Dealers who equip farm contractors want a battery-powered quadcopter that spreads granular fertiliser and seed where a tractor would sink or crush the crop. Two people lift it off a pickup, ready it by hand without tools, and refill it many times a day. An arm that isn't secured must prevent take-off, and the pilot must know how much load is left. It works in light rain among fertiliser dust, and worn or broken parts are changed in the field.

It must take the battery that dealers already stock: 14 cells, 51.8 V, 30 Ah, 238 x 138 x 322 mm, 11.2 kg, 300 A continuous and 600 A for 10 s.

The maker works in metal and plastics and assembles in-house. It has no composites shop, and its moulding shop doesn't run carbon-filled plastics.

| Target | Value |
|---|---|
| Yearly volume | 2,000 |
| Payload | 30 kg of granules, 2 to 5 mm, 0.75 kg/L or denser |
| Take-off mass | 80 kg at most |
| Hover at full load, one battery | 7.5 minutes |
| Electrical power in that hover | 9.7 kW at most |
| Peak thrust | 1.8 times take-off weight or more |
| Size ready to fly, propellers turning | 2.9 x 2.9 x 0.85 m at most |
| Size for transport | 1.1 x 0.8 x 0.85 m at most |
| Spread width from 3 m height | 7 m or more |
| Ground clearance | 40 mm or more |
| Hand force to secure an arm | 120 N at most |
| Factory cost without battery | 4,500 euros |

The designer's answer:

## What 30 kg asks of the rotors

The drone comes to 42.7 kg with its battery, so it takes off at 72.7 kg. On average a rotor lifts 72.7 x 9.81 / 4 = 178 N in hover. I size the arms for 370 N each, about twice that.

Power settles the propeller. At 1,092 mm each disc has 0.94 m², and the air moves at √(178 / (2 x 1.225 x 0.94)) = 8.8 m/s. Four rotors need 4 x 178 x 8.8 = 6.3 kW ideally, or 9.7 kW at 65% overall efficiency. That draws 187 A, within the battery's 300 A. In 7.5 minutes it uses 1.21 of the battery's 1.55 kWh.

## Where the hopper, arms and battery go

| Choice | Alternative | Why it loses |
|---|---|---|
| 1,092 mm propellers | 900 mm | 7.6 kW ideal, 11.7 kW at the same efficiency |
| Hopper through the frame | Hopper under the frame | A 617 mm hopper lifts the arms to about 790 mm and the propellers to 887 mm; the limit is 850 |
| Arm hinges rolled 16° | Upright hinges | Arms 617 mm long fold between pins 637 mm apart, so front and rear arms want the same space |
| Moulded blades | Carbon lay-up | No composites shop, and 16,000 blades a year at this cost |
| Stirrer geared from the disc's motor | Its own motor | A second motor, driver and cable |

The frame is 320 x 610 mm between beam centres. The hopper's 270 mm waist passes the 290 mm gap with 10 mm a side. The battery slides down behind it and the electronics sit in the nose. Rotor centres are 1,484 mm apart across and 1,378 mm along, which leaves 286 mm between propellers.

With the hinges rolled, front arms fold back and up, and rear arms forward and down. The motor ends then lie about 300 mm apart in height.

## An arm that folds and must still carry 228 N m

At peak thrust the hinge face sees 370 x 0.617 = 228 N m. A bought 50 x 2 mm carbon tube has a section modulus of 3,480 mm³. At the sleeve's mouth, 539 mm from the motor, the stress is 199,000 / 3,480 = 57 MPa. The same tube in aluminium would add about 1 kg over four arms.

The sleeve's face butts on the corner node. An 8 mm pin sits on one side and an over-centre buckle on the other. Disc springs set the buckle to 3 kN over just 0.2 mm, so its nut must be reset as parts wear. The roll puts 228 x sin 16° = 63 N m about the pin; on the front arms this pulls on the buckle, 77 mm away, with 0.8 kN. A turn button locks the lever, and a switch sees the lever only when it is shut, so an open arm blocks arming.

The frame's 30 x 60 x 2 mm beams are bonded and bolted on the nodes' spigots. The node's middle sees 370 x 0.697 = 258 N m. If one beam took it all, it would see about 58 MPa at its holes, plus a notch effect still to be worked out.

## Drive and blades

At an estimated 2,300 rpm in hover, a rotor needs about 8.7 N m; the motor is rated at 9. At 370 N the need rises to 8.7 x 370 / 178 = 18 N m, against a peak of 19. The motor drives directly, on two 6002 bearings. The lower one takes the thrust on a shoulder, and a wave spring under the upper one preloads both.

A blade with its inserts weighs about 205 g and pulls about 5.4 kN at 3,270 rpm. A 7075 tang and a stainless bush inside the root carry most of this: 5,400 / ((29 - 14) x 3) = 120 MPa on average beside the bush. The blade is glass-filled PBT, because water doesn't soften it.

## Metering and throwing the granules

30 kg at 0.75 kg/L fills 40 L; the hopper holds about 50 L. Four 50 kg load cells carry it and report what is left.

A shutter with three windows opens 27 cm² in a 60° turn. The 2.5 N m servo gives 2.5 x 72 / 20 = 9 N m there before losses, against an estimated need of 3. Below, a 250 mm disc throws the granules. At 500 rpm its rim runs at 6.5 m/s, and a fall of 3 m lasts 0.78 s, so the swath is about 10 m without air drag. The motor reaches 1,300 rpm. Two gear stages, 12:43 and 12:32, turn the stirrer 9.6 times slower.

## How the pieces are made

| Pieces | Material | Process and what it asks |
|---|---|---|
| Beams, braces, hopper rails | 6061 | Sawn; beams and rails drilled in jigs |
| Corner nodes | 6061 | Forged with 3° draft; only spigots and hinge milled |
| Root sleeves, motor mounts | 6061 | Sawn from extrusions, then milled |
| Skids | 6061 tube | Bent in one plane |
| Motor bases and bells, controller housings, leg sockets | A380 | Die-cast with draft; bearing seats turned |
| Hub plates | 6061 | Stamped; pilot and pivots reamed together |
| Blades | PBT-GF30 | Moulded over bush and tang |
| Hopper | HDPE | Rotationally moulded; openings and neck routed |
| Tray, cases, clamps, spreader housing | PA6-GF30, V0 grade round the battery terminals | Injection-moulded with even walls |
| Disc and its guard | PA6 | Injection-moulded |
| Gate, stirrer | Stainless 304 | Laser-cut; stirrer bent |
| Stirrer gears | 16MnCr5 | Hobbed, case-hardened |
| Buckle levers | Stainless 420 | Investment-cast, hardened |

The cost aim decides the nodes: milling 8,000 a year from solid would turn most of each block into chips. Stators, magnet rings, the controllers' power stages, flight modules, bearings, load cells and carbon tubes are bought.

## Leads that cross a folding joint

Two 10 AWG leads and one signal cable per arm run inside the beams, nodes and tube. Their plugs are 8 mm across, so they pass every bore, of which the narrowest is about 16 mm, and the 9 mm beside the bolt sleeves in the side beams. Loose turns in the tube give the length that folding draws out. Nylon bushes cover both edges of the open hinge.

## Building and mending it

The frame is bonded first, then come load cells, skids, battery bay and tray. Finished arms are pinned on, leads drawn through and controllers strapped on. The power case is shut before the hopper goes in. Nose, spreader, propellers and battery follow. In the field blades are changed in balanced pairs, with one bolt each, and the spreader comes off with four bolts and a plug.

## Check against the brief

| Target | Verdict |
|---|---|
| 2,000 a year | Not shown; the shops' cycle times have to be worked out |
| 30 kg, 40 L | Met, about 50 L; emptying over the front floor's 24° slope is to be tested |
| Take-off mass | Met, 72.7 of 80 kg; the taller arm joint and the fuses must fit in the rest |
| 7.5 minutes; 9.7 kW | To be tested; the 9.7 kW needs 65% efficiency, and more once the taller arm joint adds its mass; 7.5 minutes need less |
| Peak thrust | To be tested; 4 x 370 N is 2.1 times the weight |
| Arm joint under that load | Missed; the buckle balances 84 N m, loaded hover asks 110 and peak thrust 228 |
| Size ready to fly | Met, 2.58 x 2.47 x 0.774 m against 2.9 x 2.9 x 0.85 |
| Transport size | Met, about 0.9 x 0.7 x 0.774 m against 1.1 x 0.8 x 0.85 |
| Spread width | To be tested |
| Ground clearance | Met, 50 mm under the disc's ribs; 40 asked |
| Hand force | To be tested; estimated just under 100 N |
| Two people, no tools | To be tried; 21 kg each with the battery, and buckles, buttons and lid work by hand |
| Battery fit | Not shown; rails 230 mm apart need grooves in the 238 mm battery; the dealers must confirm its grooves, socket and lock |
| Unsecured arm; load left | Switches and load cells fitted; to be tested; an unturned button isn't sensed yet and needs a switch |
| Rain and dust | To be tested |
| Cost | Not costed, but due before release; forged nodes, castings and moulded blades serve it |

These are my trade-offs:

- **Arm joint.** The buckle's 3 kN balances only 3,000 x 0.028 = 84 N m of upward bending. Pin, bushes and stiffening springs take the rest, so this joint is proof-loaded first. Loaded hover alone asks 178 x 0.617 = 110 N m, which it misses, so a taller butt face with the buckle low on it must hold the joint shut at 228 N m with the 3 - 0.8 = 2.2 kN that the roll leaves on the front arms. Its height has to be worked out, its mass costs hover power, and front nodes can no longer be rear ones turned over.
- **Motors.** Loaded hover takes about 2.4 kW each on average, their continuous rating. The margin comes only as the hopper empties. The most loaded motor goes past that rating, so its heat over 7.5 minutes has to be worked out, and a larger motor fitted if need be. So each stator has a thermistor, whose two thin leads share the phase leads' plug. The power stage reports it over CAN, and the flight controller lands the drone before a winding burns out.
- **Blades.** Flutter margin is an estimate until they have been whirl-tested. The tang's fatigue life at the bush has to be worked out.
- **Fine dust.** Air drag cuts its throw short, but wind can carry it past the granules' swath; drift is to be tested.
- **Power.** Motor leads have no fuses of their own, and in flight the battery only warns of overload. Each plus lead needs a fuse at the busbar that carries the motor's peaks but parts before the lead burns; its rating, and room for all four in the power case, have to be worked out.

The model below still lacks these, and all three hold up its release:

- the taller arm joint
- the motor leads' fuses
- switches that sense the arms' turn buttons

design.py (build123d, millimetres) builds the pieces and their assembly, and ends with product, the parts list, where each made piece names the folder of its shop programs. Its other words: bodies: what moves as one, the first standing still; joins: how the copies of a body hold; joints: a tree, each at 0 in the pose drawn; after: joints that move first; holds_by: the pair that keeps a setting, or hand, or load; stops: copies that meet at the end of a range; couples: gears, screws, belts and cables; cables: drawn only; order: each copy with the way it comes from, and how far; show: about six seconds of the product at work; comes_out: pulls right out; carries: the load of its use; yearly: how many are made in a year; spec: the ratings, loads, sizes and flows of such a product; drives: what moves each axis; tools: tool points with their payload; balances: it walks, flies, swims or balances. Part 1 of 5:

FILE: design.py
"""Granule-spreading quadcopter: 30 kg payload, four folding arms, nose toward -y."""

from collections import namedtuple
from functools import cache
from math import acos, asin, atan2, copysign, cos, degrees, hypot, pi, radians, sin, tan

from build123d import *


# A drilled hole: its mouth, its way in, its diameter and depth; kind is "drill", "tap" or "ream".
Bore = namedtuple("Bore", "at along d depth kind", defaults=["drill"])
UP, DOWN, BOTH = (0, 0, 1), (0, 0, -1), (-1, 1)
HERE, FLIP = Location(), Rot(180, 0, 0)
CLEAR = {3: 3.4, 4: 4.5, 5: 5.5, 6: 6.6}  # clearance holes
PILOT = {2.9: 2.3, 3.5: 2.8, 4.2: 3.3}  # pilot holes for thread-forming screws
DRAFT, FORGE_DRAFT, EASE = 1, 3, 0.8  # EASE rounds the inside corners of mouldings and castings
TIGHT = 0.02  # off the seats of dowels and of bearings' outer rings
LEAD_IN = 1  # chamfer on spigots, sockets and cable ways

# Skeleton
ARM_Z, MOTOR_X, MOTOR_Y = 452, 742, 689
NODE_X, NODE_Y = 160, 305
ARM_ANGLE = degrees(atan2(MOTOR_Y - NODE_Y, MOTOR_X - NODE_X))
ARM_REACH = hypot(MOTOR_X - NODE_X, MOTOR_Y - NODE_Y)
CORNERS = [(-1, -1), (1, -1), (1, 1), (-1, 1)]  # arms 1 to 4
ROTOR_ANGLES = [-44, 54, -44, 57]
ROTOR_TURNS = [1, -1, 1, -1]

# Beams: 30 x 60 x 2 tube, bonded with epoxy and bolted on the nodes' spigots
BEAM_W, BEAM_H, BEAM_WALL, BEAM_R = 30, 60, 2, 3
SHOULDER, SPIGOT_L, SPIGOT_PLAY, SPIGOT_R, SPIGOT_BORE = 32, 48, 0.3, 2, 21  # the play is the bond line
SPIGOT_BOLT_IN, SPIGOT_BOLT_Z = SPIGOT_L / 2, 19
FRAME_TOP, FRAME_BOTTOM = ARM_Z + BEAM_H / 2, ARM_Z - BEAM_H / 2
FRAME_END = NODE_Y + BEAM_W / 2
LEAD_HOLE_X, LEAD_HOLE_Z, LEAD_HOLE_D, LEAD_WAY_D, LINER_L = (37, 61), 447, 20, 16.6, 3
CASE_BOLT_X, CASE_BOLT_Z = 49, 470
SPACER_D, SPACER_HOLE = 8, 8.1  # sleeves that keep bolts from crushing the beams

# Arm hinge, from the middle of its butt faces: X along the arm, Y toward the pin, Z along the pin
HINGE_AT, HINGE_ROLL, FOLD = 80, 16, 126  # the roll folds front arms up and rear arms down
PIN_Y, PIN_D, PIN_L, LUG_R, LUG_Z = 38, 8, 60, 10, 29
LUG_FACES, SLIDING_BORE = (-19, 19.3), 11.1  # a bush slides in one lug, so that the pin's nut presses the knuckle on the other
HEAD_BACK, RECESS_X, RECESS_Y = -26, -11, 25.5
HEEL_Y = PIN_Y + RECESS_X * tan(radians(FOLD))
LEG_HALF, NECK_PIN_SIDE, NECK_LATCH_SIDE, FORGE_STOCK = 16.5, 30, 23, 2.6
NODE_BORE, HEAD_BORE, HEAD_BORE_DEPTH = 24, 40, 22  # cable ways
POCKET_DEPTH = 11
BOLT_Y, EYE_X, EYE_D, EYE_W, KEEPER_Y, KEEPER_X = -39, -13, 14, 7, -30.3, -22
EDGE_BUSH_L, EDGE_BUSH_T = 10, 2  # nylon bushes keep the leads off both edges of the open hinge
SWITCH_X, SWITCH, SWITCH_GAP = 50.5, (4, 15), 0.5  # in the lever's bed: it sees the steel lever only when the buckle is shut
TUBE_D, TUBE_WALL = 50, 2  # standard carbon arm tube
TUBE_BORE, TUBE_SEAT_D, TUBE_STOP = TUBE_D - 2 * TUBE_WALL, TUBE_D + 0.03, 2  # the sleeve is bored H8 down to a shoulder
RING_R, RING_FLAT = 28.5, 28
SLEEVE_L, KNUCKLE_Z, KNUCKLE_Y, FIN_Z = 78, 18, 28.5, 12
SADDLE_X, SADDLE_Y, SADDLE_ROOT, REST_X, REST_Y = 10, -46, -33, 45, -36
SLIT_W, SLIT_SAW, SLIT_AT = 2, 63, (52, 52)
PINCH_X, PINCH_Y, CROSS_X = (42, 68), 32.5, 55
BUSH_D, BUSH_L, BUSH_FLANGE_D, BUSH_FLANGE = 11, 12, 15, 1
CAM_R, CAM_THROW, CAM_PAST, BARREL_D = 9, 1.5, 10, 12  # the buckle
ANVIL, ANVIL_SHANK, ANVIL_Z = (6, 5), (4, 6), 8.4  # hardened DIN 6321 rest pins under the cams
BARREL_X = SADDLE_X + ANVIL[1] + CAM_R + CAM_THROW * cos(radians(CAM_PAST)) - 0.02
LEVER_W, LEVER_L, LEVER_T, LEVER_FORK, LEVER_OPEN, LEVER_END = 23, 100, 4, 19, 90, 136
BOLT_OPEN, BOLT_END = 40, (51, 100)  # enough to fold; the front levers meet the nose, the rear ones the beam's bolts
BUCKLE_SPRINGS = (6.2, 12, 6.2)  # two nests of three disc springs, outer rims together, as fitted: set to 3 kN, the lever shuts with under 100 N
BUTTON_X, BUTTON_SLOT = 65, (17, 8)  # the buckle's second lock

# Motor, from the mount's deck
DECK_Z, DECK_W, DECK_T, MOUNT_X, EAR_Z, EAR_W = 30, 78, 6, (-45, 35), -38, 14
MOTOR_SCREWS = [(18 * i, 33 * j) for i in BOTH for j in BOTH]
MOUNT_PINCH_X, MOUNT_PINCH_Z, MOUNT_SLIT, EAR_BEVEL = (-30, 20), -32, 2.5, 8
BASE_D, BASE_T, BASE_RIM, BASE_SPIGOT, BASE_PILOT_L = 88, 4, 9.5, 38, 2
TOWER_D, TOWER_FOOT_D, TOWER_TOP, STATOR_Z = 42, 46, 37.5, 14
BEARING_6002, MOTOR_BEARING_Z, MOTOR_LIP_D = (15, 32, 9, 20.4), (7, 29), 27
STATOR_D, STATOR_H, MOTOR_D, MAGNET_BORE = 111, 18, 120, 112
BELL_Z, BELL_SEAT, BELL_WEB, BELL_TOP, BOSS_D, BOSS_TOP = 38, 41, 42.5, 46, 50, 57
WAVE_SPRING, WAVE_ROOM, WAVE_SQUEEZE = (27, 31.5, 0.35), 2, 0.3  # it preloads the bearings under the upper outer ring, which slides
SHAFT_HEAD_D, SHAFT_HEAD_T = 22, 3
HUB_SCREWS = [(12 * i, 12 * j) for i in BOTH for j in BOTH]
HUB_T, HUB_W, HUB_L, BLADE_PIVOT, BLADE_BOLT_D, WASHER_T = 4, 44, 106, 36, 8, 0.5
PROP_D, ROOT_W, ROOT_T, ROOT_L, BLADE_FOLD = 1092, 36, 11, 26, 100
# A bush and a tang are moulded into the root; the plastic keys through the tang's holes, and a pin of the mould clocks it
ROOT_BUSH_D, ROOT_BUSH_SEAT, ROOT_BUSH_BORE, BLADE_WASHER_D = 17, 14, 8.05, 18
TANG_W, TANG_L, TANG_T, TANG_KEY_D, TANG_PIN = 29, 50, 3, 5, (4, (43, 0))
TANG_KEYS = [(x, j * 7) for x in (17, 27, 37) for j in BOTH]
ROOT_BUSH_L = 11.4  # with its washers the bush is 0.4 higher than the bolt's shoulder, so the nut sets its friction
BLADE_Z, UPPER_PLATE_Z = BOSS_TOP + HUB_T + WASHER_T + (ROOT_BUSH_L - ROOT_T) / 2, BOSS_TOP + HUB_T + ROOT_BUSH_L + 2 * WASHER_T
# Along the blade: chord, pitch angle, thickness, thickness of the edges, sweep, rise. The rise lets the spin carry most of the lift's moment
BLADE_ROWS = [(ROOT_L, ROOT_W, 0, ROOT_T, ROOT_T, 0, 0), (39, 37.5, 0, 7.8, 7.8, 0, 0), (52, 40, 1, 6.5, 6, 0, 0), (90, 58, 11, 6.5, 2.6, -2, 0.5),
              (140, 72, 14, 6.5, 1.2, -3, 1), (210, 76, 13, 6.5, 1, -4, 2), (290, 70, 11.5, 6.4, 1, -4, 3),
              (370, 60, 10, 5.7, 1, -5, 4.5), (430, 50, 9, 4.3, 1, -7, 6), (470, 40, 8.5, 3, 1, -9, 7.5),
              (495, 28, 8, 2.2, 1, -11, 10), (PROP_D / 2 - BLADE_PIVOT, 13, 8, 1.6, 1, -14, 13)]
BLADE_CAMBER, BLADE_BELLY = 0.05, 0.2  # thickest at a fifth of the chord: the mass lies forward, against flutter

# Motor controller and end cap, from the tube's axis under the motor
ESC_X, ESC_L, ESC_W, ESC_Z, ESC_H, ESC_FIN, ESC_WALL = -121, 116, 70, 30.5, 24, 3.5, 2.2
ESC_SCREWS = [(54 * i, 31 * j) for i in BOTH for j in BOTH]
ESC_BASE_T, STRAP_X, STRAP_W, STRAP_PITCH, STRAP_GAP, SADDLE_EAR = 2.5, -5, 36, 63, 0.6, 4
ESC_RIB_X, ESC_RIB = 48, (5, 1.2)  # a rib on each side, at both ends of the housing
ESC_LEAD_X, PHASE_Z, PHASE_PITCH, PHASE_X = -41, 37, 6, 39
# Plugs over the collar, each slim enough to be drawn through frame, hinge and tube: place and diameter
STAGE_PLUGS = {"plus": ((2.6, 4.2), 8), "minus": ((2.6, -4.2), 8), "signal": ((-4.6, 0), 8), "switch": ((-3.1, 6.3), 4)}
SLIM_PLUG_L, SLIM_PIN_L = 10, 5
CAP_X, CAP_D, CAP_L, CAP_SKIRT, CAP_WALL, CAP_TAB = 48, 54.6, 13, 12, 2.4, -35

# Landing gear
SKID_D, SKID_WALL, SKID_R, SKID_LEAN, LEG_RAKE = 25, 2, 55, 7.7, 10.7
LEG_IN = (-2, -3)  # the leg's axis under the node's middle
HEEL_AT, RISE_AT, RISE_Z = 218, 131, 112
FOOT_T, FOOT_L, FOOT_Y = 1.5, 40, 277  # rubber sleeves
SOCKET_D, SOCKET_BORE, SOCKET_L, SOCKET_T, SOCKET_SCREW, SOCKET_BOLT = 32, 25.25, 50, 5, 21, 36
BRACE_D, BRACE_WALL, BRACE_Z, BRACE_GAP = 16, 1.5, 152, 15
TEE_WALL, TEE_LEG, TEE_BRACE, TEE_GAP, TEE_SCREW, TEE_BOSS, TEE_BODY_BOSS = 3, 24, 40, 0.3, (20, 15), 7, 10
RADAR, RADAR_CLAMP_X, RADAR_CLAMP_W, RADAR_PITCH = (92, 44, 26), 36, 11, 29
TIE_Z, TIE_LEAD = (320, 215), 15  # ties hold the radar's lead behind the right front leg
REST_Y_AT, REST_W, REST_T = -152, 30, 3  # hooks that guard the folded rear arms and take a transport strap
REST_PATH = [(148, 420.5), (191, 420.5), (187, 370), (224, 370), (237, 380)]  # middle of the strip

# Hopper. A facet is a point on it, its bearing from the nose and its rise; each has a mirror twin.
HOPPER_WALL, HOPPER_ROUND, HOPPER_TOP, HOPPER_SEAT, WAIST_X = 4, 12, 760, 503, 135
HOPPER_UPPER = [((193, 0, 560), 90, 0), ((193, 0, 625), 90, 17), ((193, 0, 519), 90, -42), ((0, -188, 560), 0, 0),
                ((0, -188, 690), 0, 33), ((0, 143, 560), 180, 0), ((0, 143, 625), 180, 6), ((0, 135, 700), 180, 26),
                ((193, -164, 560), 45, 0), ((168, -168, 692), 45, 30), ((0, 0, HOPPER_TOP), 0, 90), ((0, 0, HOPPER_SEAT), 0, -90)]
HOPPER_LOWER = [((WAIST_X, 0, 450), 90, 0), ((WAIST_X, 0, 392), 90, -4), ((0, -232, 450), 0, 0), ((0, -232, 392), 0, -10),
                ((0, -232, 497), 0, 33), ((0, 112, 450), 180, 0), ((WAIST_X, -214, 392), 45, -13), ((0, -70, 169), 0, -66),
                ((70, 0, 169), 90, -48), ((0, 70, 169), 180, -46), ((50, -50, 169), 45, -63), ((50, 50, 169), 135, -59),
                ((0, 0, 610), 0, 90), ((0, 0, 154), 0, -90)]
# A channel down the middle of the sloping front underside stiffens it; these facets bound the hollow
HOPPER_CHANNEL = [((0, -203, 241), 180, 66), ((22, -203, 241), 103, 27), ((0, -105, 197), 180, 25), ((0, -300, 0), 0, 0), ((0, 0, 100), 0, -90)]
CHANNEL_ROUND = 6
NECK_D, NECK_Z, NECK_R, OUTLET_D = 136, 143, 6, 122
NECK_STOCK, NECK_TOP = 1, 163  # the neck is moulded large and routed to size
NECK_BOLT_Z, NECK_BOLT_AT, RIVET_NUT = 154, (45, 135, 225, 315), (6, 11.5)  # bolts in M4 rivet nuts hold the spreader
MOUTH_D, MOUTH_Y = 190, -18
LID, LID_CORNER, LID_H, LID_WALL, LID_PLUG_D, LID_PLUG_L = (300, 240), 22, 14, 2.2, 182, 13
SEAL_BORE, SEAL_LIP_D, SEAL_BARB_D, SEAL_LIP, SEAL_L = 178.4, 200, 194, 3.5, 10  # the foam ring on the mouth's rim, free
LID_GRIP, LID_GRIP_X = (44, 9), 80  # finger notches at the back
RAIL_Y, RAIL_L, RAIL_W, RAIL_H, RAIL_T, RAIL_BOLTS, RAIL_BOLT_Z = -22, 400, 35, 30, 3, (-105, 0, 105), 484
RAIL_FLOAT_D, LARGE_WASHER, HEAVY_WASHER = 9, (5.3, 15, 1.2), (5.3, 15, 2)  # holes over the load cells take up 2 mm each way of the moulding's scatter
CELL_FIXED, CELL_LIVE, CELL_W, CELL_H, CELL_PAD = (122.5, 137.5), 190, 20, 18, 3  # from the rail's middle

# Nose
NOSE_Z, NOSE_TOP, NOSE_WALL, NOSE_ROUND, NOSE_BLEND, NOSE_NOTCH = 423, 535, 2.2, 6, 2, (-346, 487)
NOSE_BODY = [((178, -352, NOSE_Z), 96, 1.5), ((178, -352, NOSE_Z), 55, 1.5), ((143, -403, NOSE_Z), 16, 1.5),
             ((0, -428, NOSE_Z), 0, 1.5), ((0, -255, NOSE_Z), 180, 1.5), ((168, -257, 497), 103, 45),
             ((141, -401, 523), 55, 50), ((141, -401, 523), 16, 50), ((0, 0, NOSE_TOP), 0, 90), ((0, 0, 400), 0, -90)]
NOSE_SPINE = [((0, -436, NOSE_Z), 0, 1.5), ((51, 0, NOSE_Z), 90, 1.5), ((48, 0, 538), 90, 28), ((0, -268, 535), 180, 25),
              ((0, 0, 557), 0, 90), ((0, 0, 395), 0, -90)]
DOME_AT, DOME_D, DOME_TOP_D, DOME_Z = (120, -281), 44, 28, 551
POST_AT, WELL_D = (70, -402), 12
TRAY_PLAN = [(177, -347), (178, -352), (143, -403), (51, -429), (51, -436)]
TRAY_Z, TRAY_T, GASKET_FREE, GASKET_W, TRAY_RIM, TRAY_BACK, TRAY_WALL, TRAY_GUSSET = 418.5, 2.5, 3, 6, 8, 90, 2.85, 16
# The board's case is sealed on a metal plate, which four standoffs hold rigidly on the front beam; the IMU has its dampers inside its module
STANDOFF, BACK_PLATE_T, BACK_PLATE_Z = (10, 25), 2, -6
THIN_FOAM = (1.5, 1)  # free and squeezed
BOARD, BOARD_Y, BOARD_Z = (184, 72, 1.6), -FRAME_END - STANDOFF[1] + BACK_PLATE_Z, 478
BOARD_CASE_DEPTH, BOARD_CASE_WALL, PORT_D, PORT_L = 12, 2.4, 13, 7
CASE_LUGS, CASE_LUG_W, CASE_LUG_TOP = [(i * x, j * 43) for x in (28, 84) for i in BOTH for j in BOTH], 7.4, 9
ARM_PORTS = [(-76, 1), (76, 1), (76, 22), (-76, 22)]
PORTS = {"BATT": (-76, -22), "WEIGHT": (-57, -22), "RADAR": (-38, -22), "PAYLOAD": (57, -22), "POW": (76, -22)}
SPARE_PORTS = {"RADAR2": (-19, -22), "LED": (0, -22), "CAM1": (19, -22), "CAM2": (38, -22), "GNSS": (-33, 21), "RTK": (33, 21)}
# Each port has two keyways; the angle between them codes its job, so that no plug enters a port of another voltage
PORT_CODES, PORT_KEY = {"POW": 60, "PAYLOAD": 85, "WEIGHT": 110, "CAN": 135, "ARM": 160}, (2.4, 2)
TRAY_HOLES, TRAY_HOLE_D = [(PORTS[name][0], BOARD_Y - 28) for name in ("PAYLOAD", "RADAR")], 25  # they pass a plug
MODULE, MODULE_X, MODULE_Z, MODULE_EAR, MODULE_GAP = (50, 50, 14), (-56, 0, 56), 10, (0, 18), THIN_FOAM[1] - BACK_PLATE_Z
MODULE_POST_D, MODULE_WINDOW = 6.6, (22, 9)
SMA, RTK_JACKS, ANTENNA = (6.35, 0.706, 7), (-12, 12), (22, 44)  # SMA jacks, 1/4-36, on top of the modules; a helical antenna under each dome

# Battery and power
BATTERY, BATTERY_Y, BATTERY_Z, BATTERY_BODY = (238, 138, 322), 215, 220, 280
GUIDE_Y, GUIDE_W, GUIDE_TOP, GUIDE_DEPTH, GUIDE_WALL, GUIDE_RAIL, GUIDE_GROOVE = 171, 102, 472, 22, 2.8, 30, 16
GUIDE_BOLTS, FLOOR_BOLT_X, FLOOR_T = [(31 * i, z) for i in BOTH for z in (432, 463)], 133, 3
# The battery stands on rubber pads alone: its head and its lock's tongue have BATTERY_FLOAT of room up and down
BATTERY_PAD, BATTERY_PADS, BATTERY_FLOAT, TONGUE_T = (40, 10, 3), [(i * x, y, turn) for x, y, turn in ((113.5, 34, 90), (40, 84, 0)) for i in BOTH], 2, 4
POWER_CASE, POWER_WALL, POWER_LID_T, POWER_FOAM = (164, 52, 54), 2.5, 2.5, (3, 2)  # the lid's gasket, free and squeezed
POWER_CORNERS, POWER_FRONT_SCREW, POWER_LUGS = [(77 * i, 26 + 21 * j) for i in BOTH for j in BOTH], (0, 5), [(26 * i, 56) for i in BOTH]
BAR, BAR_X, BAR_Y, BAR_Z, BAR_SOCKET_X = (54, 20, 3), 42, 35, 442, 23
SOCKET, SOCKET_FLANGE, SOCKET_TOP_Z, BATTERY_LOCK = (30, 22), (35, 27, 2.5), 487, (44, 24)
BAR_INSERT, BAR_WASHER, LUG_T, TERMINAL_T = (6.4, 9.5, 11, 1.5), (5.3, 11, 1.2), 2, 0.8  # the insert's hole and length, and its flange
FUSE_HOLDER, FUSE_X, FUSE_Y = (28, 14, 14), 21, 13
LEAD_D, LEAD_PITCH, SMALL_LEAD_D, SMALL_LEAD_OFF = 5.5, 8, 4.5, 5.2  # through each seal: two motor leads, one over the other, and a small cable beside them

HOUSING_D, HOUSING_WALL, HOUSING_Z, FLOOR_Z, FLOOR_TOP, COLLAR_TOP = 160, 2.8, 76, 131, 134, 162
BOX_W, BOX_Y, BOX_TOP, CHAMBER_R, CHAMBER_Z = 86, 119, 145, 41, 110
WINDOW_R, WINDOW_ANGLE, WINDOW_AT, GATE_OPEN = (45, 64), 50, (30, 150, 270), 60
COLUMN_R, COLUMN_AT, BOX_COLUMN, CUP_SCREW_R, CUP_SCREW_AT = 85, (30, 150, 270), (37.5, 113.5), 41.5, (60, 180, 300)
GUARD_D, GUARD_FLAT_D, GUARD_BORE, GUARD_RIM_Z, GUARD_T = 410, 256, 154, 63, 2.5
DISC_D, DISC_Z, DISC_T, VANE_TOP, VANES, DISC_HUB, DRIVE_PIN_Z = 250, 52, 3, 68, 6, (60, 67.5), 65.5
DISC_RIBS, DISC_RIB = 12, (1.8, 2)  # under the disc
BEARING_6900, SPINDLE_D = (10, 22, 6, 13.8), 10
CUP_Z, CUP_D, CUP_FLOOR, CUP_FLANGE_D, CAP_Z, CAP_UNDER = 68, 75, 79, 91, 107.5, 106.5
SMALL_STATOR, SMALL_STATOR_Z, SMALL_COILS, ROTOR_BORE = (69, 42, 18), 84, (65, 44, 4), 14  # outside, bore, length; the coils stand out at both ends
DISC_BEARING_Z, STIRRER_BEARING_Z, SEAL = (74, 102), (131, 150), (19, 5)
LAY_Y, LAY_PIN, SHIFT, BACKLASH, GATE_BACKLASH = 22, (4, 26), 0.35, 0.1, 0.25
STAGE_1, STAGE_2, GATE_GEARS = (0.8, 12, 43), (1, 12, 32), (2, 20, 72)  # module, pinion, wheel
STAGE_1_Z, STAGE_2_Z = (110.5, 118), (118.5, 128.5)
GATE_Z, GATE_T, GATE_TEETH, GATE_BORE, POST_D, POST_TOP, CLIP_Z = 134.1, 1.5, 15, 32, 28, 162, 137.4
STIRRER_SEAL, SKIRT_D, SKIRT_Z, SKIRT_LIP = (12, 22, 5), 34, 150, (25.4, 1.5)  # a lip seal over the stirrer's bearing, and a turning skirt that sheds the granules from it
SERVO_RING, SERVO_GAP = (10, 1.5), 1.2  # an O-ring round the servo's spline, under the floor
SERVO_Y = GATE_GEARS[0] * (GATE_GEARS[1] + GATE_GEARS[2]) / 2
SERVO, SERVO_OFF, SERVO_EARS, SERVO_EAR_Z, PINION_T = (40, 20, 38), -10, (48, 10), 121, 3.8  # for a standard 40 x 20 servo
DRIVER, DRIVER_Z, DRIVER_SCREWS = (60, 22, 8), 83.5, [(-26, 95), (26, 95)]
PAYLOAD_AT = (92, 104)  # y and z of the M12 connector in the side of the box
STIRRER_Z, STIRRER_T, STIRRER_HUB, STIRRER_ARM, STIRRER_DROP, STIRRER_SCREW = POST_TOP + 6, 2, 22, (14, 37), 42, 9


# Modelling helpers


def outline(corners):
    """A flat face from its corners, (x, y) or (x, y, radius)."""
    points, wire = [Vector(*c[:2]) for c in corners], []
    for before, here, after, corner in zip(points[-1:] + points, points, points[1:] + points[:1], corners):
        if len(corner) < 3 or not corner[2]:
            wire.append([here])
            continue
        a, b = (before - here).normalized(), (after - here).normalized()
        half = acos(a.dot(b)) / 2
        run, crown = corner[2] / tan(half), corner[2] / sin(half) - corner[2]
        wire.append([here + a * run, here + (a + b).normalized() * crown, here + b * run])
    edges = []
    for this, following in zip(wire, wire[1:] + wire[:1]):
        if len(this) == 3:
            edges.append(Edge.make_three_point_arc(*this))
        if (following[0] - this[-1]).length > 1e-6:
            edges.append(Edge.make_line(this[-1], following[0]))
    face = Face(Wire(edges))
    return face if face.normal_at().Z > 0 else -face


def box_corners(w, h, r=0, at=(0, 0)):
    return [(at[0] + i * w / 2, at[1] + j * h / 2, r) for i, j in ((-1, -1), (1, -1), (1, 1), (-1, 1))]


def oblong(w, h, r=0, at=(0, 0)):
    return outline(box_corners(w, h, r, at))


def disc(d, at=(0, 0)):
    return Face(Wire.make_circle(d / 2, Plane((*at, 0))))


def mirrored(half):
    """The corners of an outline that is symmetric about x = 0."""
    return [*half, *((-c[0], *c[1:]) for c in reversed(half))]


def polar(r, angle):
    return r * cos(radians(angle)), r * sin(radians(angle))


def sector(inner, outer, middle, span):
    a, b = middle - span / 2, middle + span / 2
    face = Face(Wire([Edge.make_line(polar(inner, a), polar(outer, a)),
                      Edge.make_three_point_arc(polar(outer, a), polar(outer, middle), polar(outer, b)),
                      Edge.make_line(polar(outer, b), polar(inner, b)),
                      Edge.make_three_point_arc(polar(inner, b), polar(inner, middle), polar(inner, a))]))
    return face


def slab(face, start, end, draft=0, on=Plane.XY):
    """A face drawn from one height to another; with draft it narrows on the way."""
    base, way = Pos(0, 0, start) * face, Vector(0, 0, end - start)
    if draft:
        base = base if base.normal_at().Z * way.Z > 0 else -base
        return on.location * Solid.extrude_taper(base, way, draft)
    return on.location * Solid.extrude(base, way)


def pad(face, start, end, draft=0, on=Plane.XY):
    add(slab(face, start, end, draft, on))


def pocket(face, start, end, draft=0, on=Plane.XY):
    add(slab(face, start, end, draft, on), mode=Mode.SUBTRACT)


def pillow(face, height, draft, on=Plane.XY):
    """A face drawn both ways from a parting plane, with draft."""
    return slab(face, 0, height, draft, on).fuse(slab(face, 0, -height, draft, on))


def turned(profile, at=(0, 0)):
    """A solid of revolution about an upright axis, from (radius, z) corners."""
    return Pos(*at) * Solid.revolve(Plane.XZ.location * outline(profile), 360, Axis.Z)


def cone(d, start, end, draft=DRAFT, at=(0, 0)):
    """A round boss or core pin: d across at its start, narrowing toward its end."""
    return turned([(0, start), (d / 2, start), (d / 2 - abs(end - start) * tan(radians(draft)), end), (0, end)], at)


def boss(d, start, end, at):
    """A round boss that stands up from a face, with a rounded root."""
    foot = d / 2 + EASE + 0.1
    return turned([(0, start - 0.5), (foot, start - 0.5), (foot, start), (d / 2, start, EASE), (d / 2 - (end - start) * tan(radians(DRAFT)), end), (0, end)], at)


def drill(bores):
    add([Solid.make_cylinder(b.d / 2, b.depth, Plane(b.at, z_dir=b.along)) for b in bores], mode=Mode.SUBTRACT)


def countersink(at, along, d):
    """The lead-in at the mouth of a hole."""
    return Plane(at, z_dir=along).location * cone(d + 2 * LEAD_IN, 0, 2 * LEAD_IN, 45)


def inside_corners(shape):
    """The sharp hollow edges of a moulding or casting, which are to be rounded."""
    solid, sides = shape.solid(), {}
    for face in solid.faces():
        for edge in face.edges():
            sides.setdefault(edge, []).append(face.normal_at(edge @ 0.5))
    return [edge for edge, normals in sides.items()
            if normals[0].get_angle(normals[-1]) > 25 and solid.is_inside(edge @ 0.5 + (normals[0] - normals[-1]).normalized() * 0.05)]


def faceted(facets, radius, wall=0):
    """A convex body with flat facets and round edges; with a wall, the room inside it."""
    body = Solid.make_box(2000, 2000, 2000, Plane((-1000, -1000, -500)))
    for (x, y, z), bearing, rise in facets:
        for side in BOTH if bearing % 180 else (1,):
            level = cos(radians(rise))
            out = Vector(side * level * sin(radians(bearing)), -level * cos(radians(bearing)), sin(radians(rise)))
            body = body.split(Plane(Vector(side * x, y, z) - out * radius, z_dir=out), Keep.BOTTOM)
    return body.offset_3d([], radius - wall)


def inset(half, by):
    """Half of a symmetric outline, moved inward; its ends stay on their lines."""
    points = [Vector(*c) for c in (*half, (0, half[-1][1]))]
    normals = [Vector((b - a).Y, -(b - a).X).normalized() for a, b in zip(points, points[1:])]
    moved = [p + (m + n) * (by / (1 + m.dot(n))) for p, m, n in zip(points[1:], normals, normals[1:])]
    return [(half[0][0] + by / normals[0].X, half[0][1]), *((p.X, p.Y) for p in moved)]


def tooth_points(module, teeth, shift, backlash):
    """One involute tooth about the x axis: its flanks as (radius, half angle), root to tip."""
    pitch, pressure = module * teeth / 2, radians(20)
    base, root, tip = pitch * cos(pressure), pitch - module * (1.25 - shift), pitch + module * (1 + shift)
    half = (module * (pi / 2 + 2 * shift * tan(pressure)) - backlash) / (2 * pitch) + tan(pressure) - pressure
    radii = [root + (tip - root) * k / 5 for k in range(6)]
    return [(r, degrees(half - tan(acos(min(base / r, 1))) + acos(min(base / r, 1)))) for r in radii]


def gear(module, teeth, shift=0, backlash=BACKLASH, count=None, start=0):
    """A spur gear's outline, the first tooth at the angle start; with count, only so many teeth."""
    flank, edges = tooth_points(module, teeth, shift, backlash), []
    angles = [start + 360 * k / teeth for k in range(count or teeth)]
    (root, foot), (tip, land) = flank[0], flank[-1]
    for here, following in zip(angles, [*angles[1:], start + 360]):
        edges += [Edge.make_spline([Vector(*polar(r, here - a)) for r, a in flank]),
                  Edge.make_three_point_arc(polar(tip, here - land), polar(tip, here), polar(tip, here + land)),
                  Edge.make_spline([Vector(*polar(r, here + a)) for r, a in flank[::-1]]),
                  Edge.make_three_point_arc(polar(root, here + foot), polar(root, (here + following) / 2), polar(root, following - foot))]
    return Face(Wire(edges))


def seat(at, out):
    """The place of a screw, nut or pin: its z points out of the face that it bears on."""
    return Plane(at, z_dir=out).location


def hinge_plane(sx=1, sy=1):
    """The butt face of the arm hinge at that corner, from the middle of its node."""
    c, s = cos(radians(ARM_ANGLE)), sin(radians(ARM_ANGLE))
    along = Vector(sx * c, sy * s, 0)
    to_pin = Vector(sx * s, -sy * c, 0) * cos(radians(HINGE_ROLL)) - Vector(0, 0, sy * sin(radians(HINGE_ROLL)))
    return Plane(along * HINGE_AT, x_dir=along, z_dir=along.cross(to_pin))


def end_on(plane):
    """The plane across the X axis of another: its x is that plane's Y, its y that plane's Z."""
    return Plane(plane.origin, x_dir=plane.y_dir, z_dir=plane.x_dir)


# Frame

SIDE_BEAM_HALF, CROSS_BEAM_HALF = NODE_Y - SHOULDER, NODE_X - SHOULDER
CELL_SCREWS_Y = [RAIL_Y + side * y for side in BOTH for y in CELL_FIXED]
SIDE_BEAM_BORES = [
    *(Bore((BEAM_W / 2, i * (SIDE_BEAM_HALF - SPIGOT_BOLT_IN), j * SPIGOT_BOLT_Z), (-1, 0, 0), CLEAR[6], BEAM_W) for i in BOTH for j in BOTH),
    *(Bore((BEAM_W / 2, GUIDE_Y + y, z - ARM_Z), (-1, 0, 0), SPACER_HOLE, BEAM_W) for y, z in GUIDE_BOLTS),
    *(Bore((0, y, j * BEAM_H / 2), (0, 0, -j), d, BEAM_WALL) for y in CELL_SCREWS_Y for j, d in ((1, CLEAR[5]), (-1, SPACER_HOLE)))]
CROSS_BEAM_BORES = [
    *(Bore((BEAM_W / 2, i * (CROSS_BEAM_HALF - SPIGOT_BOLT_IN), j * SPIGOT_BOLT_Z), (-1, 0, 0), CLEAR[6], BEAM_W) for i in BOTH for j in BOTH),
    *(Bore((BEAM_W / 2, i * CASE_BOLT_X, CASE_BOLT_Z - ARM_Z), (-1, 0, 0), SPACER_HOLE, BEAM_W) for i in BOTH),
    *(Bore((BEAM_W / 2, i * y, LEAD_HOLE_Z - ARM_Z), (-1, 0, 0), LEAD_HOLE_D, 3 * BEAM_WALL) for i in BOTH for y in LEAD_HOLE_X)]


def beam(half, bores):
    with BuildPart() as part:
        with BuildSketch(Plane.XZ):
            RectangleRounded(BEAM_W, BEAM_H, BEAM_R)
            RectangleRounded(BEAM_W - 2 * BEAM_WALL, BEAM_H - 2 * BEAM_WALL, BEAM_R - BEAM_WALL, mode=Mode.SUBTRACT)
        extrude(amount=half, both=True)
        drill(bores)
    return part.part


def make_side_beam():
    return beam(SIDE_BEAM_HALF, SIDE_BEAM_BORES)


def make_cross_beam():
    return beam(CROSS_BEAM_HALF, CROSS_BEAM_BORES)


# The leg's axis, upward, at the rear right corner, and the screws of its socket
LEG_WAY = Vector(-sin(radians(SKID_LEAN)), -tan(radians(LEG_RAKE)), cos(radians(SKID_LEAN))).normalized()
LEG_ACROSS = Vector(UP).cross(LEG_WAY).normalized()
LEG_SCREWS = [Vector(*LEG_IN) + LEG_ACROSS * (i * SOCKET_SCREW) for i in BOTH]
ARM_PLANE = Plane((0, 0, 0), x_dir=(*polar(1, ARM_ANGLE), 0), z_dir=UP)
SPIGOT_PLANES = [Plane((-SHOULDER, 0, 0), x_dir=(0, 1, 0), z_dir=(-1, 0, 0)), Plane((0, -SHOULDER, 0), x_dir=(1, 0, 0), z_dir=(0, -1, 0))]
SPIGOT = (BEAM_W - 2 * BEAM_WALL - SPIGOT_PLAY, BEAM_H - 2 * BEAM_WALL - SPIGOT_PLAY, SPIGOT_R)
LUG_EDGE = [(LUG_R, RECESS_Y - 4), (LUG_R, PIN_Y + 6, 8), (RECESS_X, HEEL_Y), (HEAD_BACK - 4, HEEL_Y)]
RECESS_R, KEEPER_W = 4, EYE_W + 1
NODE_WAYS = [
    *(Bore(p.from_local_coords((0, 0, SPIGOT_L)), -p.z_dir, SPIGOT_BORE, SPIGOT_L + SHOULDER) for p in SPIGOT_PLANES),
    Bore(hinge_plane().from_local_coords((-HEAD_BORE_DEPTH, 0, 0)), -hinge_plane().x_dir, NODE_BORE, HINGE_AT - HEAD_BORE_DEPTH)]
NODE_BORES = [
    *(Bore(p.from_local_coords((SPIGOT[0] / 2, j * SPIGOT_BOLT_Z, SPIGOT_BOLT_IN)), -p.x_dir, CLEAR[6], SPIGOT[0]) for p in SPIGOT_PLANES for j in BOTH),
    *(Bore(p + Vector(0, 0, j * BEAM_H / 2), (0, 0, -j), 5, 13, "tap") for p in LEG_SCREWS for j in BOTH)]
NODE_PIN_BORES = [Bore((0, PIN_Y, LUG_Z), DOWN, PIN_D, 2 * LUG_Z, "ream"), Bore((EYE_X, BOLT_Y, LUG_Z), DOWN, 6 - TIGHT, 2 * LUG_Z, "ream"),
                  Bore((0, PIN_Y, LUG_Z), DOWN, SLIDING_BORE, LUG_Z - LUG_FACES[1] + 1, "ream")]
KEEPER_Z = 15


@cache
def node_forging():
    """The right-hand corner node as forged, parted at z = 0."""
    end, face = -SHOULDER - SPIGOT_L - FORGE_STOCK, HINGE_AT + FORGE_STOCK
    on_arm = lambda s, n: tuple(ARM_PLANE.from_local_coords((s, n, 0)))[:2]
    across = lambda x, n: (x, (n + x * sin(radians(ARM_ANGLE))) / cos(radians(ARM_ANGLE)))
    along = lambda y, n: ((y * cos(radians(ARM_ANGLE)) - n) / sin(radians(ARM_ANGLE)), y)
    body = outline([(end, -LEG_HALF, 4), (-LEG_HALF, -LEG_HALF, 4), (-LEG_HALF, end, 4), (LEG_HALF, end, 4),
                    (*across(LEG_HALF, -NECK_PIN_SIDE), 5), (*on_arm(HINGE_AT - 14, -NECK_PIN_SIDE), 4),
                    (*on_arm(HINGE_AT - 14, NECK_LATCH_SIDE), 4), (*along(LEG_HALF, NECK_LATCH_SIDE), 8), (end, LEG_HALF, 4)])
    head = outline([(HINGE_AT + HEAD_BACK, 51, 8), (HINGE_AT + HEAD_BACK, -63, 6), (HINGE_AT - 10, -63, 10), (face + LUG_R, -52, 10),
                    (face + LUG_R, -16, 4), (face, -8, 4), (face, 51, 5)])
    section = outline([(-60, -KEEPER_Z), (-32, -KEEPER_Z, 4), (-16, -LUG_Z, 10), (85, -LUG_Z), (85, LUG_Z), (-16, LUG_Z, 10),
                       (-32, KEEPER_Z, 4), (-60, KEEPER_Z)])
    with BuildPart() as part:
        add(pillow(head, 45, FORGE_DRAFT, ARM_PLANE))
        add(slab(section, -40, 30, on=end_on(hinge_plane())), mode=Mode.INTERSECT)
        add(pillow(body, BEAM_H / 2, FORGE_DRAFT))
        for side in BOTH:
            for corners in ([(14, -14, 4), (47, -25, 4), (47, 4, 4)], [(0, 3, 4), (12, -6, 4), (50, 17, 3), (4, 17, 4)]):
                pocket(outline(corners), side * BEAM_H / 2, side * (BEAM_H / 2 - POCKET_DEPTH), 2 * FORGE_DRAFT, ARM_PLANE)
    return part.part


@cache
def make_right_node():
    hinge, face = hinge_plane(), end_on(hinge_plane())
    with BuildPart() as part:
        add(node_forging())
        for plane in SPIGOT_PLANES:
            pocket(oblong(2 * LEG_HALF + 4, BEAM_H + 4) - oblong(*SPIGOT), 0, SPIGOT_L, on=plane)
            pocket(oblong(2 * LEG_HALF + 4, BEAM_H + 4), SPIGOT_L, SPIGOT_L + 5, on=plane)
            chamfer(part.faces().filter_by(plane).sort_by(Axis(plane.origin, plane.z_dir))[-1].edges(), LEAD_IN)
        # Butt face, the knuckle's recess between the lugs, the eye bolt's slot and the mouth of the cable way
        pocket(oblong(100, 100, at=(RECESS_Y + 2 - 50, 0)), 0, 20, on=face)
        pocket(oblong(60, LUG_FACES[1] - LUG_FACES[0], RECESS_R, (RECESS_Y + 30, sum(LUG_FACES) / 2)), RECESS_X, 20, on=face)
        pocket(oblong(40, KEEPER_W, 3, (KEEPER_Y - 20, 0)), KEEPER_X, 1, on=face)
        pocket(disc(HEAD_BORE), -HEAD_BORE_DEPTH, 1, on=face)
        add([countersink(way.at, way.along, way.d) for way in NODE_WAYS], mode=Mode.SUBTRACT)
        pocket(outline([*LUG_EDGE, (HEAD_BACK - 4, 90), (30, 90), (30, RECESS_Y - 4)]), -40, 40, on=hinge)
        drill([*NODE_WAYS, *NODE_BORES])
        drill([b._replace(at=hinge.from_local_coords(b.at), along=-hinge.z_dir) for b in NODE_PIN_BORES])
    return part.part


def make_left_node():
    with BuildPart() as part:
        add(make_right_node().mirror(Plane.YZ))
    return part.part


def strip(path, thickness, radius):
    """The section of a bent strip about its middle line, with that inside radius."""
    points = [Vector(*p) for p in path]
    ways = [(b - a).normalized() for a, b in zip(points, points[1:])]
    sides = []
    for side in BOTH:
        normals = [Vector(-w.Y, w.X) * side for w in ways]
        corners = []
        for p, m, n, a, b in zip(points, normals[:1] + normals, normals + normals[-1:], ways[:1] + ways, ways + ways[-1:]):
            q, turn = p + (m + n) * (thickness / 2 / (1 + m.dot(n))), a.cross(b).Z * side
            corners.append((q.X, q.Y, 0 if abs(turn) < 1e-9 else radius if turn > 0 else radius + thickness))
        sides.append(corners)
    return outline(sides[0] + sides[1][::-1])


REST_BORES = [Bore((NODE_X, i * (CELL_FIXED[1] - CELL_FIXED[0]) / 2, FRAME_BOTTOM), DOWN, CLEAR[5], REST_T) for i in BOTH]
REST_BEND_R = 4


def make_arm_rest():
    with BuildPart() as part:
        pad(strip(REST_PATH, REST_T, REST_BEND_R), -REST_W / 2, REST_W / 2, on=Plane.XZ)
        drill(REST_BORES)
    return part.part


# Arm and buckle

ARM_L = ARM_REACH - HINGE_AT
KNUCKLE_EDGE = [(-LUG_R, KNUCKLE_Y), (-LUG_R, PIN_Y + LUG_R, LUG_R), (5, PIN_Y + LUG_R, 9), (14, PIN_Y, 5), (SLEEVE_L, PIN_Y)]
SADDLE_EDGE = [(SADDLE_X, SADDLE_Y), (SADDLE_X, -RING_FLAT, 4.5), (REST_X, -RING_FLAT, 4.5), (REST_X, REST_Y), (SLEEVE_L, REST_Y)]
SLEEVE_BORES = [*(Bore((x, PINCH_Y, KNUCKLE_Z), DOWN, CLEAR[4], 2 * KNUCKLE_Z) for x in PINCH_X),
                Bore((CROSS_X, 0, RING_FLAT), DOWN, 5.1, 2 * RING_FLAT),
                Bore((BUTTON_X, REST_Y, 0), (0, 1, 0), 5, 13, "tap"), Bore((SWITCH_X, REST_Y, 0), (0, 1, 0), SWITCH[0] + 0.1, 13)]
ANVIL_SEATS = [Bore((0, BOLT_Y, j * ANVIL_Z), (1, 0, 0), ANVIL_SHANK[0] - TIGHT, SADDLE_X, "ream") for j in BOTH]
SADDLE_SLOT, SADDLE_SLOT_L = 6.6, SADDLE_X + 6


def clamp_ring():
    """The ring round the arm tube, with flats for the heads of cross bolts."""
    return disc(2 * RING_R) & oblong(2 * RING_FLAT, 2 * RING_FLAT)


@cache
def sleeve_section():
    with BuildSketch() as section:
        add(clamp_ring())
        add(oblong(PIN_Y + LUG_R + 1, 2 * KNUCKLE_Z, 0.5, ((PIN_Y + LUG_R + 1) / 2, 0)))
        add(oblong(-SADDLE_Y, 2 * FIN_Z, 1, (SADDLE_Y / 2, 0)))
        Circle(TUBE_BORE / 2, mode=Mode.SUBTRACT)
    return section.face()


def make_root_sleeve():
    with BuildPart() as part:
        pad(sleeve_section(), -LUG_R, SLEEVE_L, on=Plane.YZ)
        pocket(oblong(100, 100, at=(KNUCKLE_Y - 50, 0)), -LUG_R, 0, on=Plane.YZ)
        pocket(disc(TUBE_SEAT_D), TUBE_STOP, SLEEVE_L, on=Plane.YZ)
        add(countersink((SLEEVE_L, 0, 0), (-1, 0, 0), TUBE_SEAT_D), mode=Mode.SUBTRACT)
        pocket(oblong(30, SADDLE_SLOT, 3, (SADDLE_ROOT - 15, 0)), 0, SADDLE_SLOT_L, on=Plane.YZ)
        pocket(outline([(-LUG_R, PIN_Y), *KNUCKLE_EDGE[1:], (SLEEVE_L, 60), (-20, 60), (-20, PIN_Y)]), -30, 30)
        pocket(oblong(LUG_R, LUG_R, at=(-LUG_R / 2, PIN_Y - LUG_R / 2)) - disc(2 * LUG_R, (0, PIN_Y)), -30, 30)
        pocket(outline([*SADDLE_EDGE, (SLEEVE_L, -60), (SADDLE_X, -60)]), -FIN_Z, FIN_Z)
        pocket(oblong(2 * SLIT_SAW, SLIT_SAW, SLIT_SAW / 2, (SLIT_AT[0] + SLIT_SAW / 2, SLIT_AT[1])), -SLIT_W / 2, SLIT_W / 2)
        drill([*SLEEVE_BORES, *ANVIL_SEATS, Bore((0, PIN_Y, KNUCKLE_Z), DOWN, BUSH_D, 2 * KNUCKLE_Z)])
    return part.part


BUSH_PROFILE = [(BUSH_D / 2 - 0.3, -BUSH_L), (BUSH_D / 2 + 0.015, -BUSH_L + 0.8), (BUSH_D / 2 + 0.015, 0), (BUSH_FLANGE_D / 2, 0), (BUSH_FLANGE_D / 2, BUSH_FLANGE)]
BARREL_R, BARREL_HOLE, SPRING_SEAT, NUT_SEAT, NUT_WAY = BARREL_D / 2 - 0.05, 6.1, 2.3, 4.5, 12.6
BARREL_PROFILE = [(BARREL_R - 0.5, -LEVER_W / 2), (BARREL_R, -LEVER_W / 2 + 0.5), (BARREL_R, LEVER_W / 2 - 0.5), (BARREL_R - 0.5, LEVER_W / 2)]


def round_piece(profile, bore=0, bores=()):
    """A turned piece from its outer profile, bottom to top."""
    with BuildPart() as part:
        with BuildSketch(Plane.XZ):
            add(outline([(bore / 2, profile[0][1]), *profile, (bore / 2, profile[-1][1])]))
        revolve(axis=Axis.Z)
        if bores:
            drill(bores)
    return part.part


def make_hinge_bush():
    return round_piece(BUSH_PROFILE, PIN_D)


def make_buckle_barrel():
    """The eye bolt passes through it; a lock nut sets the pull of the springs on the deeper flat, and a jam nut behind the other keeps the barrel in place."""
    with BuildPart() as part:
        add(round_piece(BARREL_PROFILE))
        pocket(oblong(BARREL_D, NUT_WAY), SPRING_SEAT, BARREL_D, on=Plane.YZ)
        pocket(oblong(BARREL_D, NUT_WAY), -NUT_SEAT, -BARREL_D, on=Plane.YZ)
        drill([Bore((SPRING_SEAT, 0, 0), (-1, 0, 0), BARREL_HOLE, BARREL_D)])
    return part.part


LEVER_BORES = [Bore((0, 0, LEVER_W / 2), DOWN, BARREL_D, LEVER_W)]


@cache
def lever_casting():
    """The buckle's lever about its barrel. Shut, its two cams stand past dead centre."""
    under = REST_Y - BOLT_Y
    with BuildPart() as part:
        with BuildSketch():
            add(disc(2 * CAM_R, polar(CAM_THROW, 180 + CAM_PAST)))
            add(outline([(0, -8), (20, under - LEVER_T, 12), (LEVER_L + 2, under - LEVER_T), (LEVER_L + 2, under), (14, under, 6), (0, 8)]))
        extrude(amount=LEVER_W, both=True)
        add(slab(outline([(-14, -LEVER_W / 2), (LEVER_L, -LEVER_W / 2, 8), (LEVER_L, LEVER_W / 2, 8), (-14, LEVER_W / 2)]), -12, 12, on=Plane.XZ), mode=Mode.INTERSECT)
        pocket(oblong(40, NUT_WAY, 2, (LEVER_FORK - 20, 0)), -12, 12, on=Plane.XZ)
        pocket(oblong(*BUTTON_SLOT, 2, (BUTTON_X - BARREL_X, 0)), -12, 12, on=Plane.XZ)
    return part.part


def make_buckle_lever():
    with BuildPart() as part:
        add(lever_casting())
        drill(LEVER_BORES)
    return part.part


# Landing gear

LEG_TOP = Vector(NODE_X + LEG_IN[0], NODE_Y + LEG_IN[1], FRAME_BOTTOM)
LEG_TILT = LEG_WAY.get_angle(Vector(UP))
LEG_DOWN = 3  # the tube's end under the node
FOOT_Z = SKID_D / 2 + FOOT_T
SKID_DROP = (FRAME_BOTTOM - FOOT_Z) / cos(radians(SKID_LEAN))
FOOT_X = LEG_TOP.X + SKID_DROP * sin(radians(SKID_LEAN))

SKID_PATH = mirrored([(LEG_TOP.Y + LEG_DOWN * sin(radians(LEG_RAKE)), SKID_DROP - LEG_DOWN * cos(radians(LEG_RAKE))),
                      (LEG_TOP.Y + SKID_DROP * tan(radians(LEG_RAKE)), 0), (HEEL_AT, 0), (RISE_AT, RISE_Z - FOOT_Z)])
SKID_PLANE = Plane((FOOT_X, 0, FOOT_Z), x_dir=(0, 1, 0), z_dir=(cos(radians(SKID_LEAN)), 0, sin(radians(SKID_LEAN))))


def leg_plane(sx=1, sy=1):
    """Where the leg meets its node: z up the leg, y along the socket's flange."""
    way = Vector(sx * LEG_WAY.X, sy * LEG_WAY.Y, LEG_WAY.Z)
    return Plane((sx * LEG_TOP.X, sy * LEG_TOP.Y, LEG_TOP.Z), x_dir=Vector(UP).cross(way).cross(way), z_dir=way)


SKID_BORES = [Bore(at := SKID_PLANE.to_local_coords(leg_plane(1, sy).from_local_coords((SKID_D / 2, 0, -SOCKET_BOLT))),
                   (SKID_PLANE.to_local_coords(leg_plane(1, sy).from_local_coords((0, 0, -SOCKET_BOLT))) - at).normalized(), 5.1, SKID_D) for sy in BOTH]


def make_skid():
    with BuildPart() as part:
        with BuildLine() as path:
            FilletPolyline(*SKID_PATH, radius=SKID_R)
        with BuildSketch(Plane(path.line @ 0, z_dir=path.line % 0)):
            Circle(SKID_D / 2)
            Circle(SKID_D / 2 - SKID_WALL, mode=Mode.SUBTRACT)
        sweep(path=path.line)
        drill(SKID_BORES)
    return part.part


SOCKET_FACE = Plane((0, 0, 0), x_dir=(cos(radians(LEG_TILT)), 0, sin(radians(LEG_TILT))), z_dir=(-sin(radians(LEG_TILT)), 0, cos(radians(LEG_TILT))))
SOCKET_BORES = [Bore((0, 0, -SOCKET_L), UP, SOCKET_BORE, SOCKET_L + 5),
                Bore((SOCKET_D / 2 + 1, 0, -SOCKET_BOLT), (-1, 0, 0), 5.1, SOCKET_D + 2),
                *(Bore((0, i * SOCKET_SCREW, 0), -SOCKET_FACE.z_dir, CLEAR[5], SOCKET_T + 0.5) for i in BOTH)]


@cache
def socket_casting():
    """The leg socket as cast: z up the leg, the flange at the slant of the node's underside."""
    with BuildPart() as part:
        pad(outline([(-9, -30, 5), (9, -30, 5), (19, 0, 12), (9, 30, 5), (-9, 30, 5), (-19, 0, 12)]), 8, -10, 1.5)
        add(slab(oblong(80, 80), -SOCKET_T, 10, on=SOCKET_FACE), mode=Mode.INTERSECT)
        add(cone(SOCKET_D + 2, 8, -SOCKET_L))
        gusset = slab(outline(mirrored([(27, 8), (26.5, -7), (12.5, -SOCKET_L + 4)])), -20, 20, on=Plane.YZ)
        add(gusset & slab(oblong(4, 58, at=(-7.4, 0)), 8, -SOCKET_L + 4, DRAFT))
        split(bisect_by=SOCKET_FACE, keep=Keep.BOTTOM)
        add(cone(SKID_D - 0.6, 6, -SOCKET_L - 1), mode=Mode.SUBTRACT)
    return part.part


def make_leg_socket():
    with BuildPart() as part:
        add(socket_casting())
        drill(SOCKET_BORES)
    return part.part


BRACE_AT = LEG_TOP - LEG_WAY * ((FRAME_BOTTOM - BRACE_Z) / LEG_WAY.Z)
BRACE_HALF = BRACE_AT.X - BRACE_GAP
TEE_SKEW = degrees(asin(-LEG_WAY.X))


def make_brace():
    with BuildPart() as part:
        with BuildSketch(Plane.YZ):
            Circle(BRACE_D / 2)
            Circle(BRACE_D / 2 - BRACE_WALL, mode=Mode.SUBTRACT)
        extrude(amount=BRACE_HALF, both=True)
    return part.part


def tee_screws(hand):
    return [(TEE_SCREW[0] + j * TEE_SCREW[1] * hand * tan(radians(TEE_SKEW)), j * TEE_SCREW[1]) for j in BOTH]


def tee_leg(hand):
    return Plane((0, 0, 0), z_dir=(hand * sin(radians(TEE_SKEW)), cos(radians(TEE_SKEW)), 0))


def tee_half(hand, hole, height):
    """Half of the split tee: x along the brace, y up the leg, the joint face at z = 0."""
    leg = tee_leg(hand)
    skew = lambda x, y: tuple(Vector(x, y).rotate(Axis.Z, -hand * TEE_SKEW))[:2]
    with BuildPart() as part:
        pad(disc(SKID_D + 2 * TEE_WALL), -TEE_LEG - 2, TEE_LEG + 2, on=leg)
        pad(disc(BRACE_D + 2 * TEE_WALL), 0, TEE_BRACE + 2, on=Plane.YZ)
        fillet(inside_corners(part.part), EASE)
        pad(outline([skew(0, -TEE_LEG - 1), (*skew(22, -TEE_LEG - 1), 4), (TEE_BRACE + 1, -9), (TEE_BRACE + 1, 9), (*skew(22, TEE_LEG + 1), 4), skew(0, TEE_LEG + 1)]), 0, TEE_WALL, 2)
        add([boss(8.4, TEE_WALL, height, at) for at in tee_screws(hand)])
        add(slab(outline([skew(-20, -TEE_LEG), (TEE_BRACE, skew(TEE_BRACE, -TEE_LEG)[1]), (TEE_BRACE, skew(TEE_BRACE, TEE_LEG)[1]), skew(-20, TEE_LEG)]), TEE_GAP, 20, DRAFT), mode=Mode.INTERSECT)
        pocket(disc(SKID_D), -40, 40, on=leg)
        pocket(disc(BRACE_D), 0, 60, on=Plane.YZ)
        add([cone(hole + 0.15, 0, height, 0.6, at) for at in tee_screws(hand)], mode=Mode.SUBTRACT)
    return part.part


def make_tee_body():
    return tee_half(1, PILOT[3.5], TEE_BODY_BOSS)


def make_tee_cap():
    return tee_half(-1, 3.9, TEE_BOSS)


def saddle(d, width, pitch, hole):
    """A half clamp over a tube along x; its ears stand a little short of the tube's middle."""
    with BuildPart() as part:
        pad(disc(d + 6), -width, width, on=Plane.YZ)
        pad(oblong(width + 2, pitch + 14), 0, STRAP_GAP + SADDLE_EAR)
        add(slab(oblong(width, pitch + 10, 4), STRAP_GAP, d / 2 + 4, DRAFT), mode=Mode.INTERSECT)
        fillet(inside_corners(part.part), EASE)
        pocket(disc(d), -width, width, on=Plane.YZ)
        add([cone(hole + 0.1, 0, STRAP_GAP + SADDLE_EAR, 0.6, (0, i * pitch / 2)) for i in BOTH], mode=Mode.SUBTRACT)
    return part.part


def make_radar_clamp():
    return saddle(BRACE_D, RADAR_CLAMP_W, RADAR_PITCH, CLEAR[3])


@cache
def foot_section():
    with BuildSketch() as section:
        Circle(SKID_D / 2 + FOOT_T)
        Circle(SKID_D / 2, mode=Mode.SUBTRACT)
    return section.face()


def make_foot_sleeve():
    with BuildPart() as part:
        pad(foot_section(), -FOOT_L / 2, FOOT_L / 2)
    return part.part


# Drive: mount, motor, propeller and controller

MOUNT_BORES = [*(Bore((x, EAR_W / 2, MOUNT_PINCH_Z), (0, -1, 0), CLEAR[5], EAR_W) for x in MOUNT_PINCH_X),
               Bore((0, RING_FLAT, 0), (0, -1, 0), 4.1, 2 * RING_FLAT)]
MOUNT_PILOT_D, MOUNT_PILOT_DEPTH = BASE_SPIGOT + 0.1, BASE_PILOT_L + 0.3


@cache
def mount_section():
    with BuildSketch() as section:
        add(clamp_ring())
        add(outline(mirrored([(DECK_W / 2, DECK_Z, 1), (DECK_W / 2, DECK_Z - DECK_T, 1), (23, DECK_Z - DECK_T, 3), (21, 15)])))
        add(oblong(EAR_W, 20, 1.5, (0, EAR_Z + 10)))
        Circle(TUBE_D / 2, mode=Mode.SUBTRACT)
    return section.face()


def make_motor_mount():
    with BuildPart() as part:
        pad(mount_section(), *MOUNT_X, on=Plane.YZ)
        pocket(oblong(MOUNT_SLIT, 20, at=(0, EAR_Z + 9)), *MOUNT_X, on=Plane.YZ)
        for x, inward in zip(MOUNT_X, (1, -1)):
            pocket(outline([(x, EAR_Z), (x + inward * EAR_BEVEL, EAR_Z), (x, EAR_Z + EAR_BEVEL)]), -EAR_W, EAR_W, on=Plane.XZ)
        with Locations((0, 0, DECK_Z)):
            Hole(MOUNT_PILOT_D / 2, MOUNT_PILOT_DEPTH)
            with Locations(*MOTOR_SCREWS):
                Hole(CLEAR[5] / 2, DECK_T)
        drill(MOUNT_BORES)
    return part.part


BASE_BORES = [Bore((x, y, 0), UP, 5, BASE_RIM, "tap") for x, y in MOTOR_SCREWS]
BASE_SEATS = (MOTOR_BEARING_Z[0] + BEARING_6002[2], MOTOR_BEARING_Z[1] - WAVE_ROOM)
BASE_SEAT_R, SLIDING_SEAT_R, CAST_STOCK = (BEARING_6002[1] - TIGHT) / 2, (BEARING_6002[1] + TIGHT) / 2, 0.6  # N7 below, G7 above


@cache
def base_casting():
    """The motor's base as cast, with stock on its seats; parted at the underside of the flange."""
    bore, lip, s = BEARING_6002[1] / 2 - CAST_STOCK, MOTOR_LIP_D / 2, CAST_STOCK
    with BuildPart() as part:
        add(turned([(bore + 0.2, -BASE_PILOT_L - s), (BASE_SPIGOT / 2 + s - 0.1, -BASE_PILOT_L - s), (BASE_SPIGOT / 2 + s, -s), (BASE_D / 2 + s, -s),
                    (BASE_D / 2 + s - 0.3, BASE_RIM), (BASE_D / 2 - 2.6, BASE_RIM), (BASE_D / 2 - 2.9, BASE_T, 1), (TOWER_FOOT_D / 2 + 0.3, BASE_T, 1.5),
                    (TOWER_FOOT_D / 2, STATOR_Z + s), (TOWER_D / 2 + s + 0.2, STATOR_Z + s), (TOWER_D / 2 + s - 0.3, TOWER_TOP + s),
                    (bore + 0.2, TOWER_TOP + s), (bore - 0.1, BASE_SEATS[1] + s), (lip, BASE_SEATS[1] + s), (lip + 0.4, BASE_SEATS[0] - s),
                    (bore - 0.3, BASE_SEATS[0] - s)]))
        add([cone(11, 1, BASE_RIM, 2, at) for at in MOTOR_SCREWS])
        add([cone(3.8, BASE_RIM, -s, 2, at) for at in MOTOR_SCREWS], mode=Mode.SUBTRACT)
        pocket(oblong(14, 4 * PHASE_PITCH, 2, (-BASE_D / 2, 0)), BASE_RIM + 1, BASE_T, 3)
    return part.part


def make_motor_base():
    bore, upper = BASE_SEAT_R, SLIDING_SEAT_R
    with BuildPart() as part:
        add(base_casting())
        for stock in ([(0, -5), (50, -5), (50, BASE_RIM), (BASE_D / 2, BASE_RIM), (BASE_D / 2, 0), (BASE_SPIGOT / 2, 0), (BASE_SPIGOT / 2, -BASE_PILOT_L), (bore + 0.5, -BASE_PILOT_L),
                       (bore, -BASE_PILOT_L + 0.5), (bore, BASE_SEATS[0]), (0, BASE_SEATS[0])],
                      [(0, 45), (30, 45), (30, STATOR_Z), (TOWER_D / 2 - 0.02, STATOR_Z), (TOWER_D / 2 - 0.02, TOWER_TOP - 0.5), (TOWER_D / 2 - 0.5, TOWER_TOP),
                       (upper + 0.5, TOWER_TOP), (upper, TOWER_TOP - 0.5), (upper, BASE_SEATS[1]), (0, BASE_SEATS[1])]):
            add(turned(stock), mode=Mode.SUBTRACT)
        drill(BASE_BORES)
    return part.part


BELL_BORES = [Bore((x, y, BOSS_TOP), DOWN, 4, BOSS_TOP - BELL_WEB, "tap") for x, y in HUB_SCREWS]
BELL_REGISTER = MAGNET_BORE / 2 - 0.03
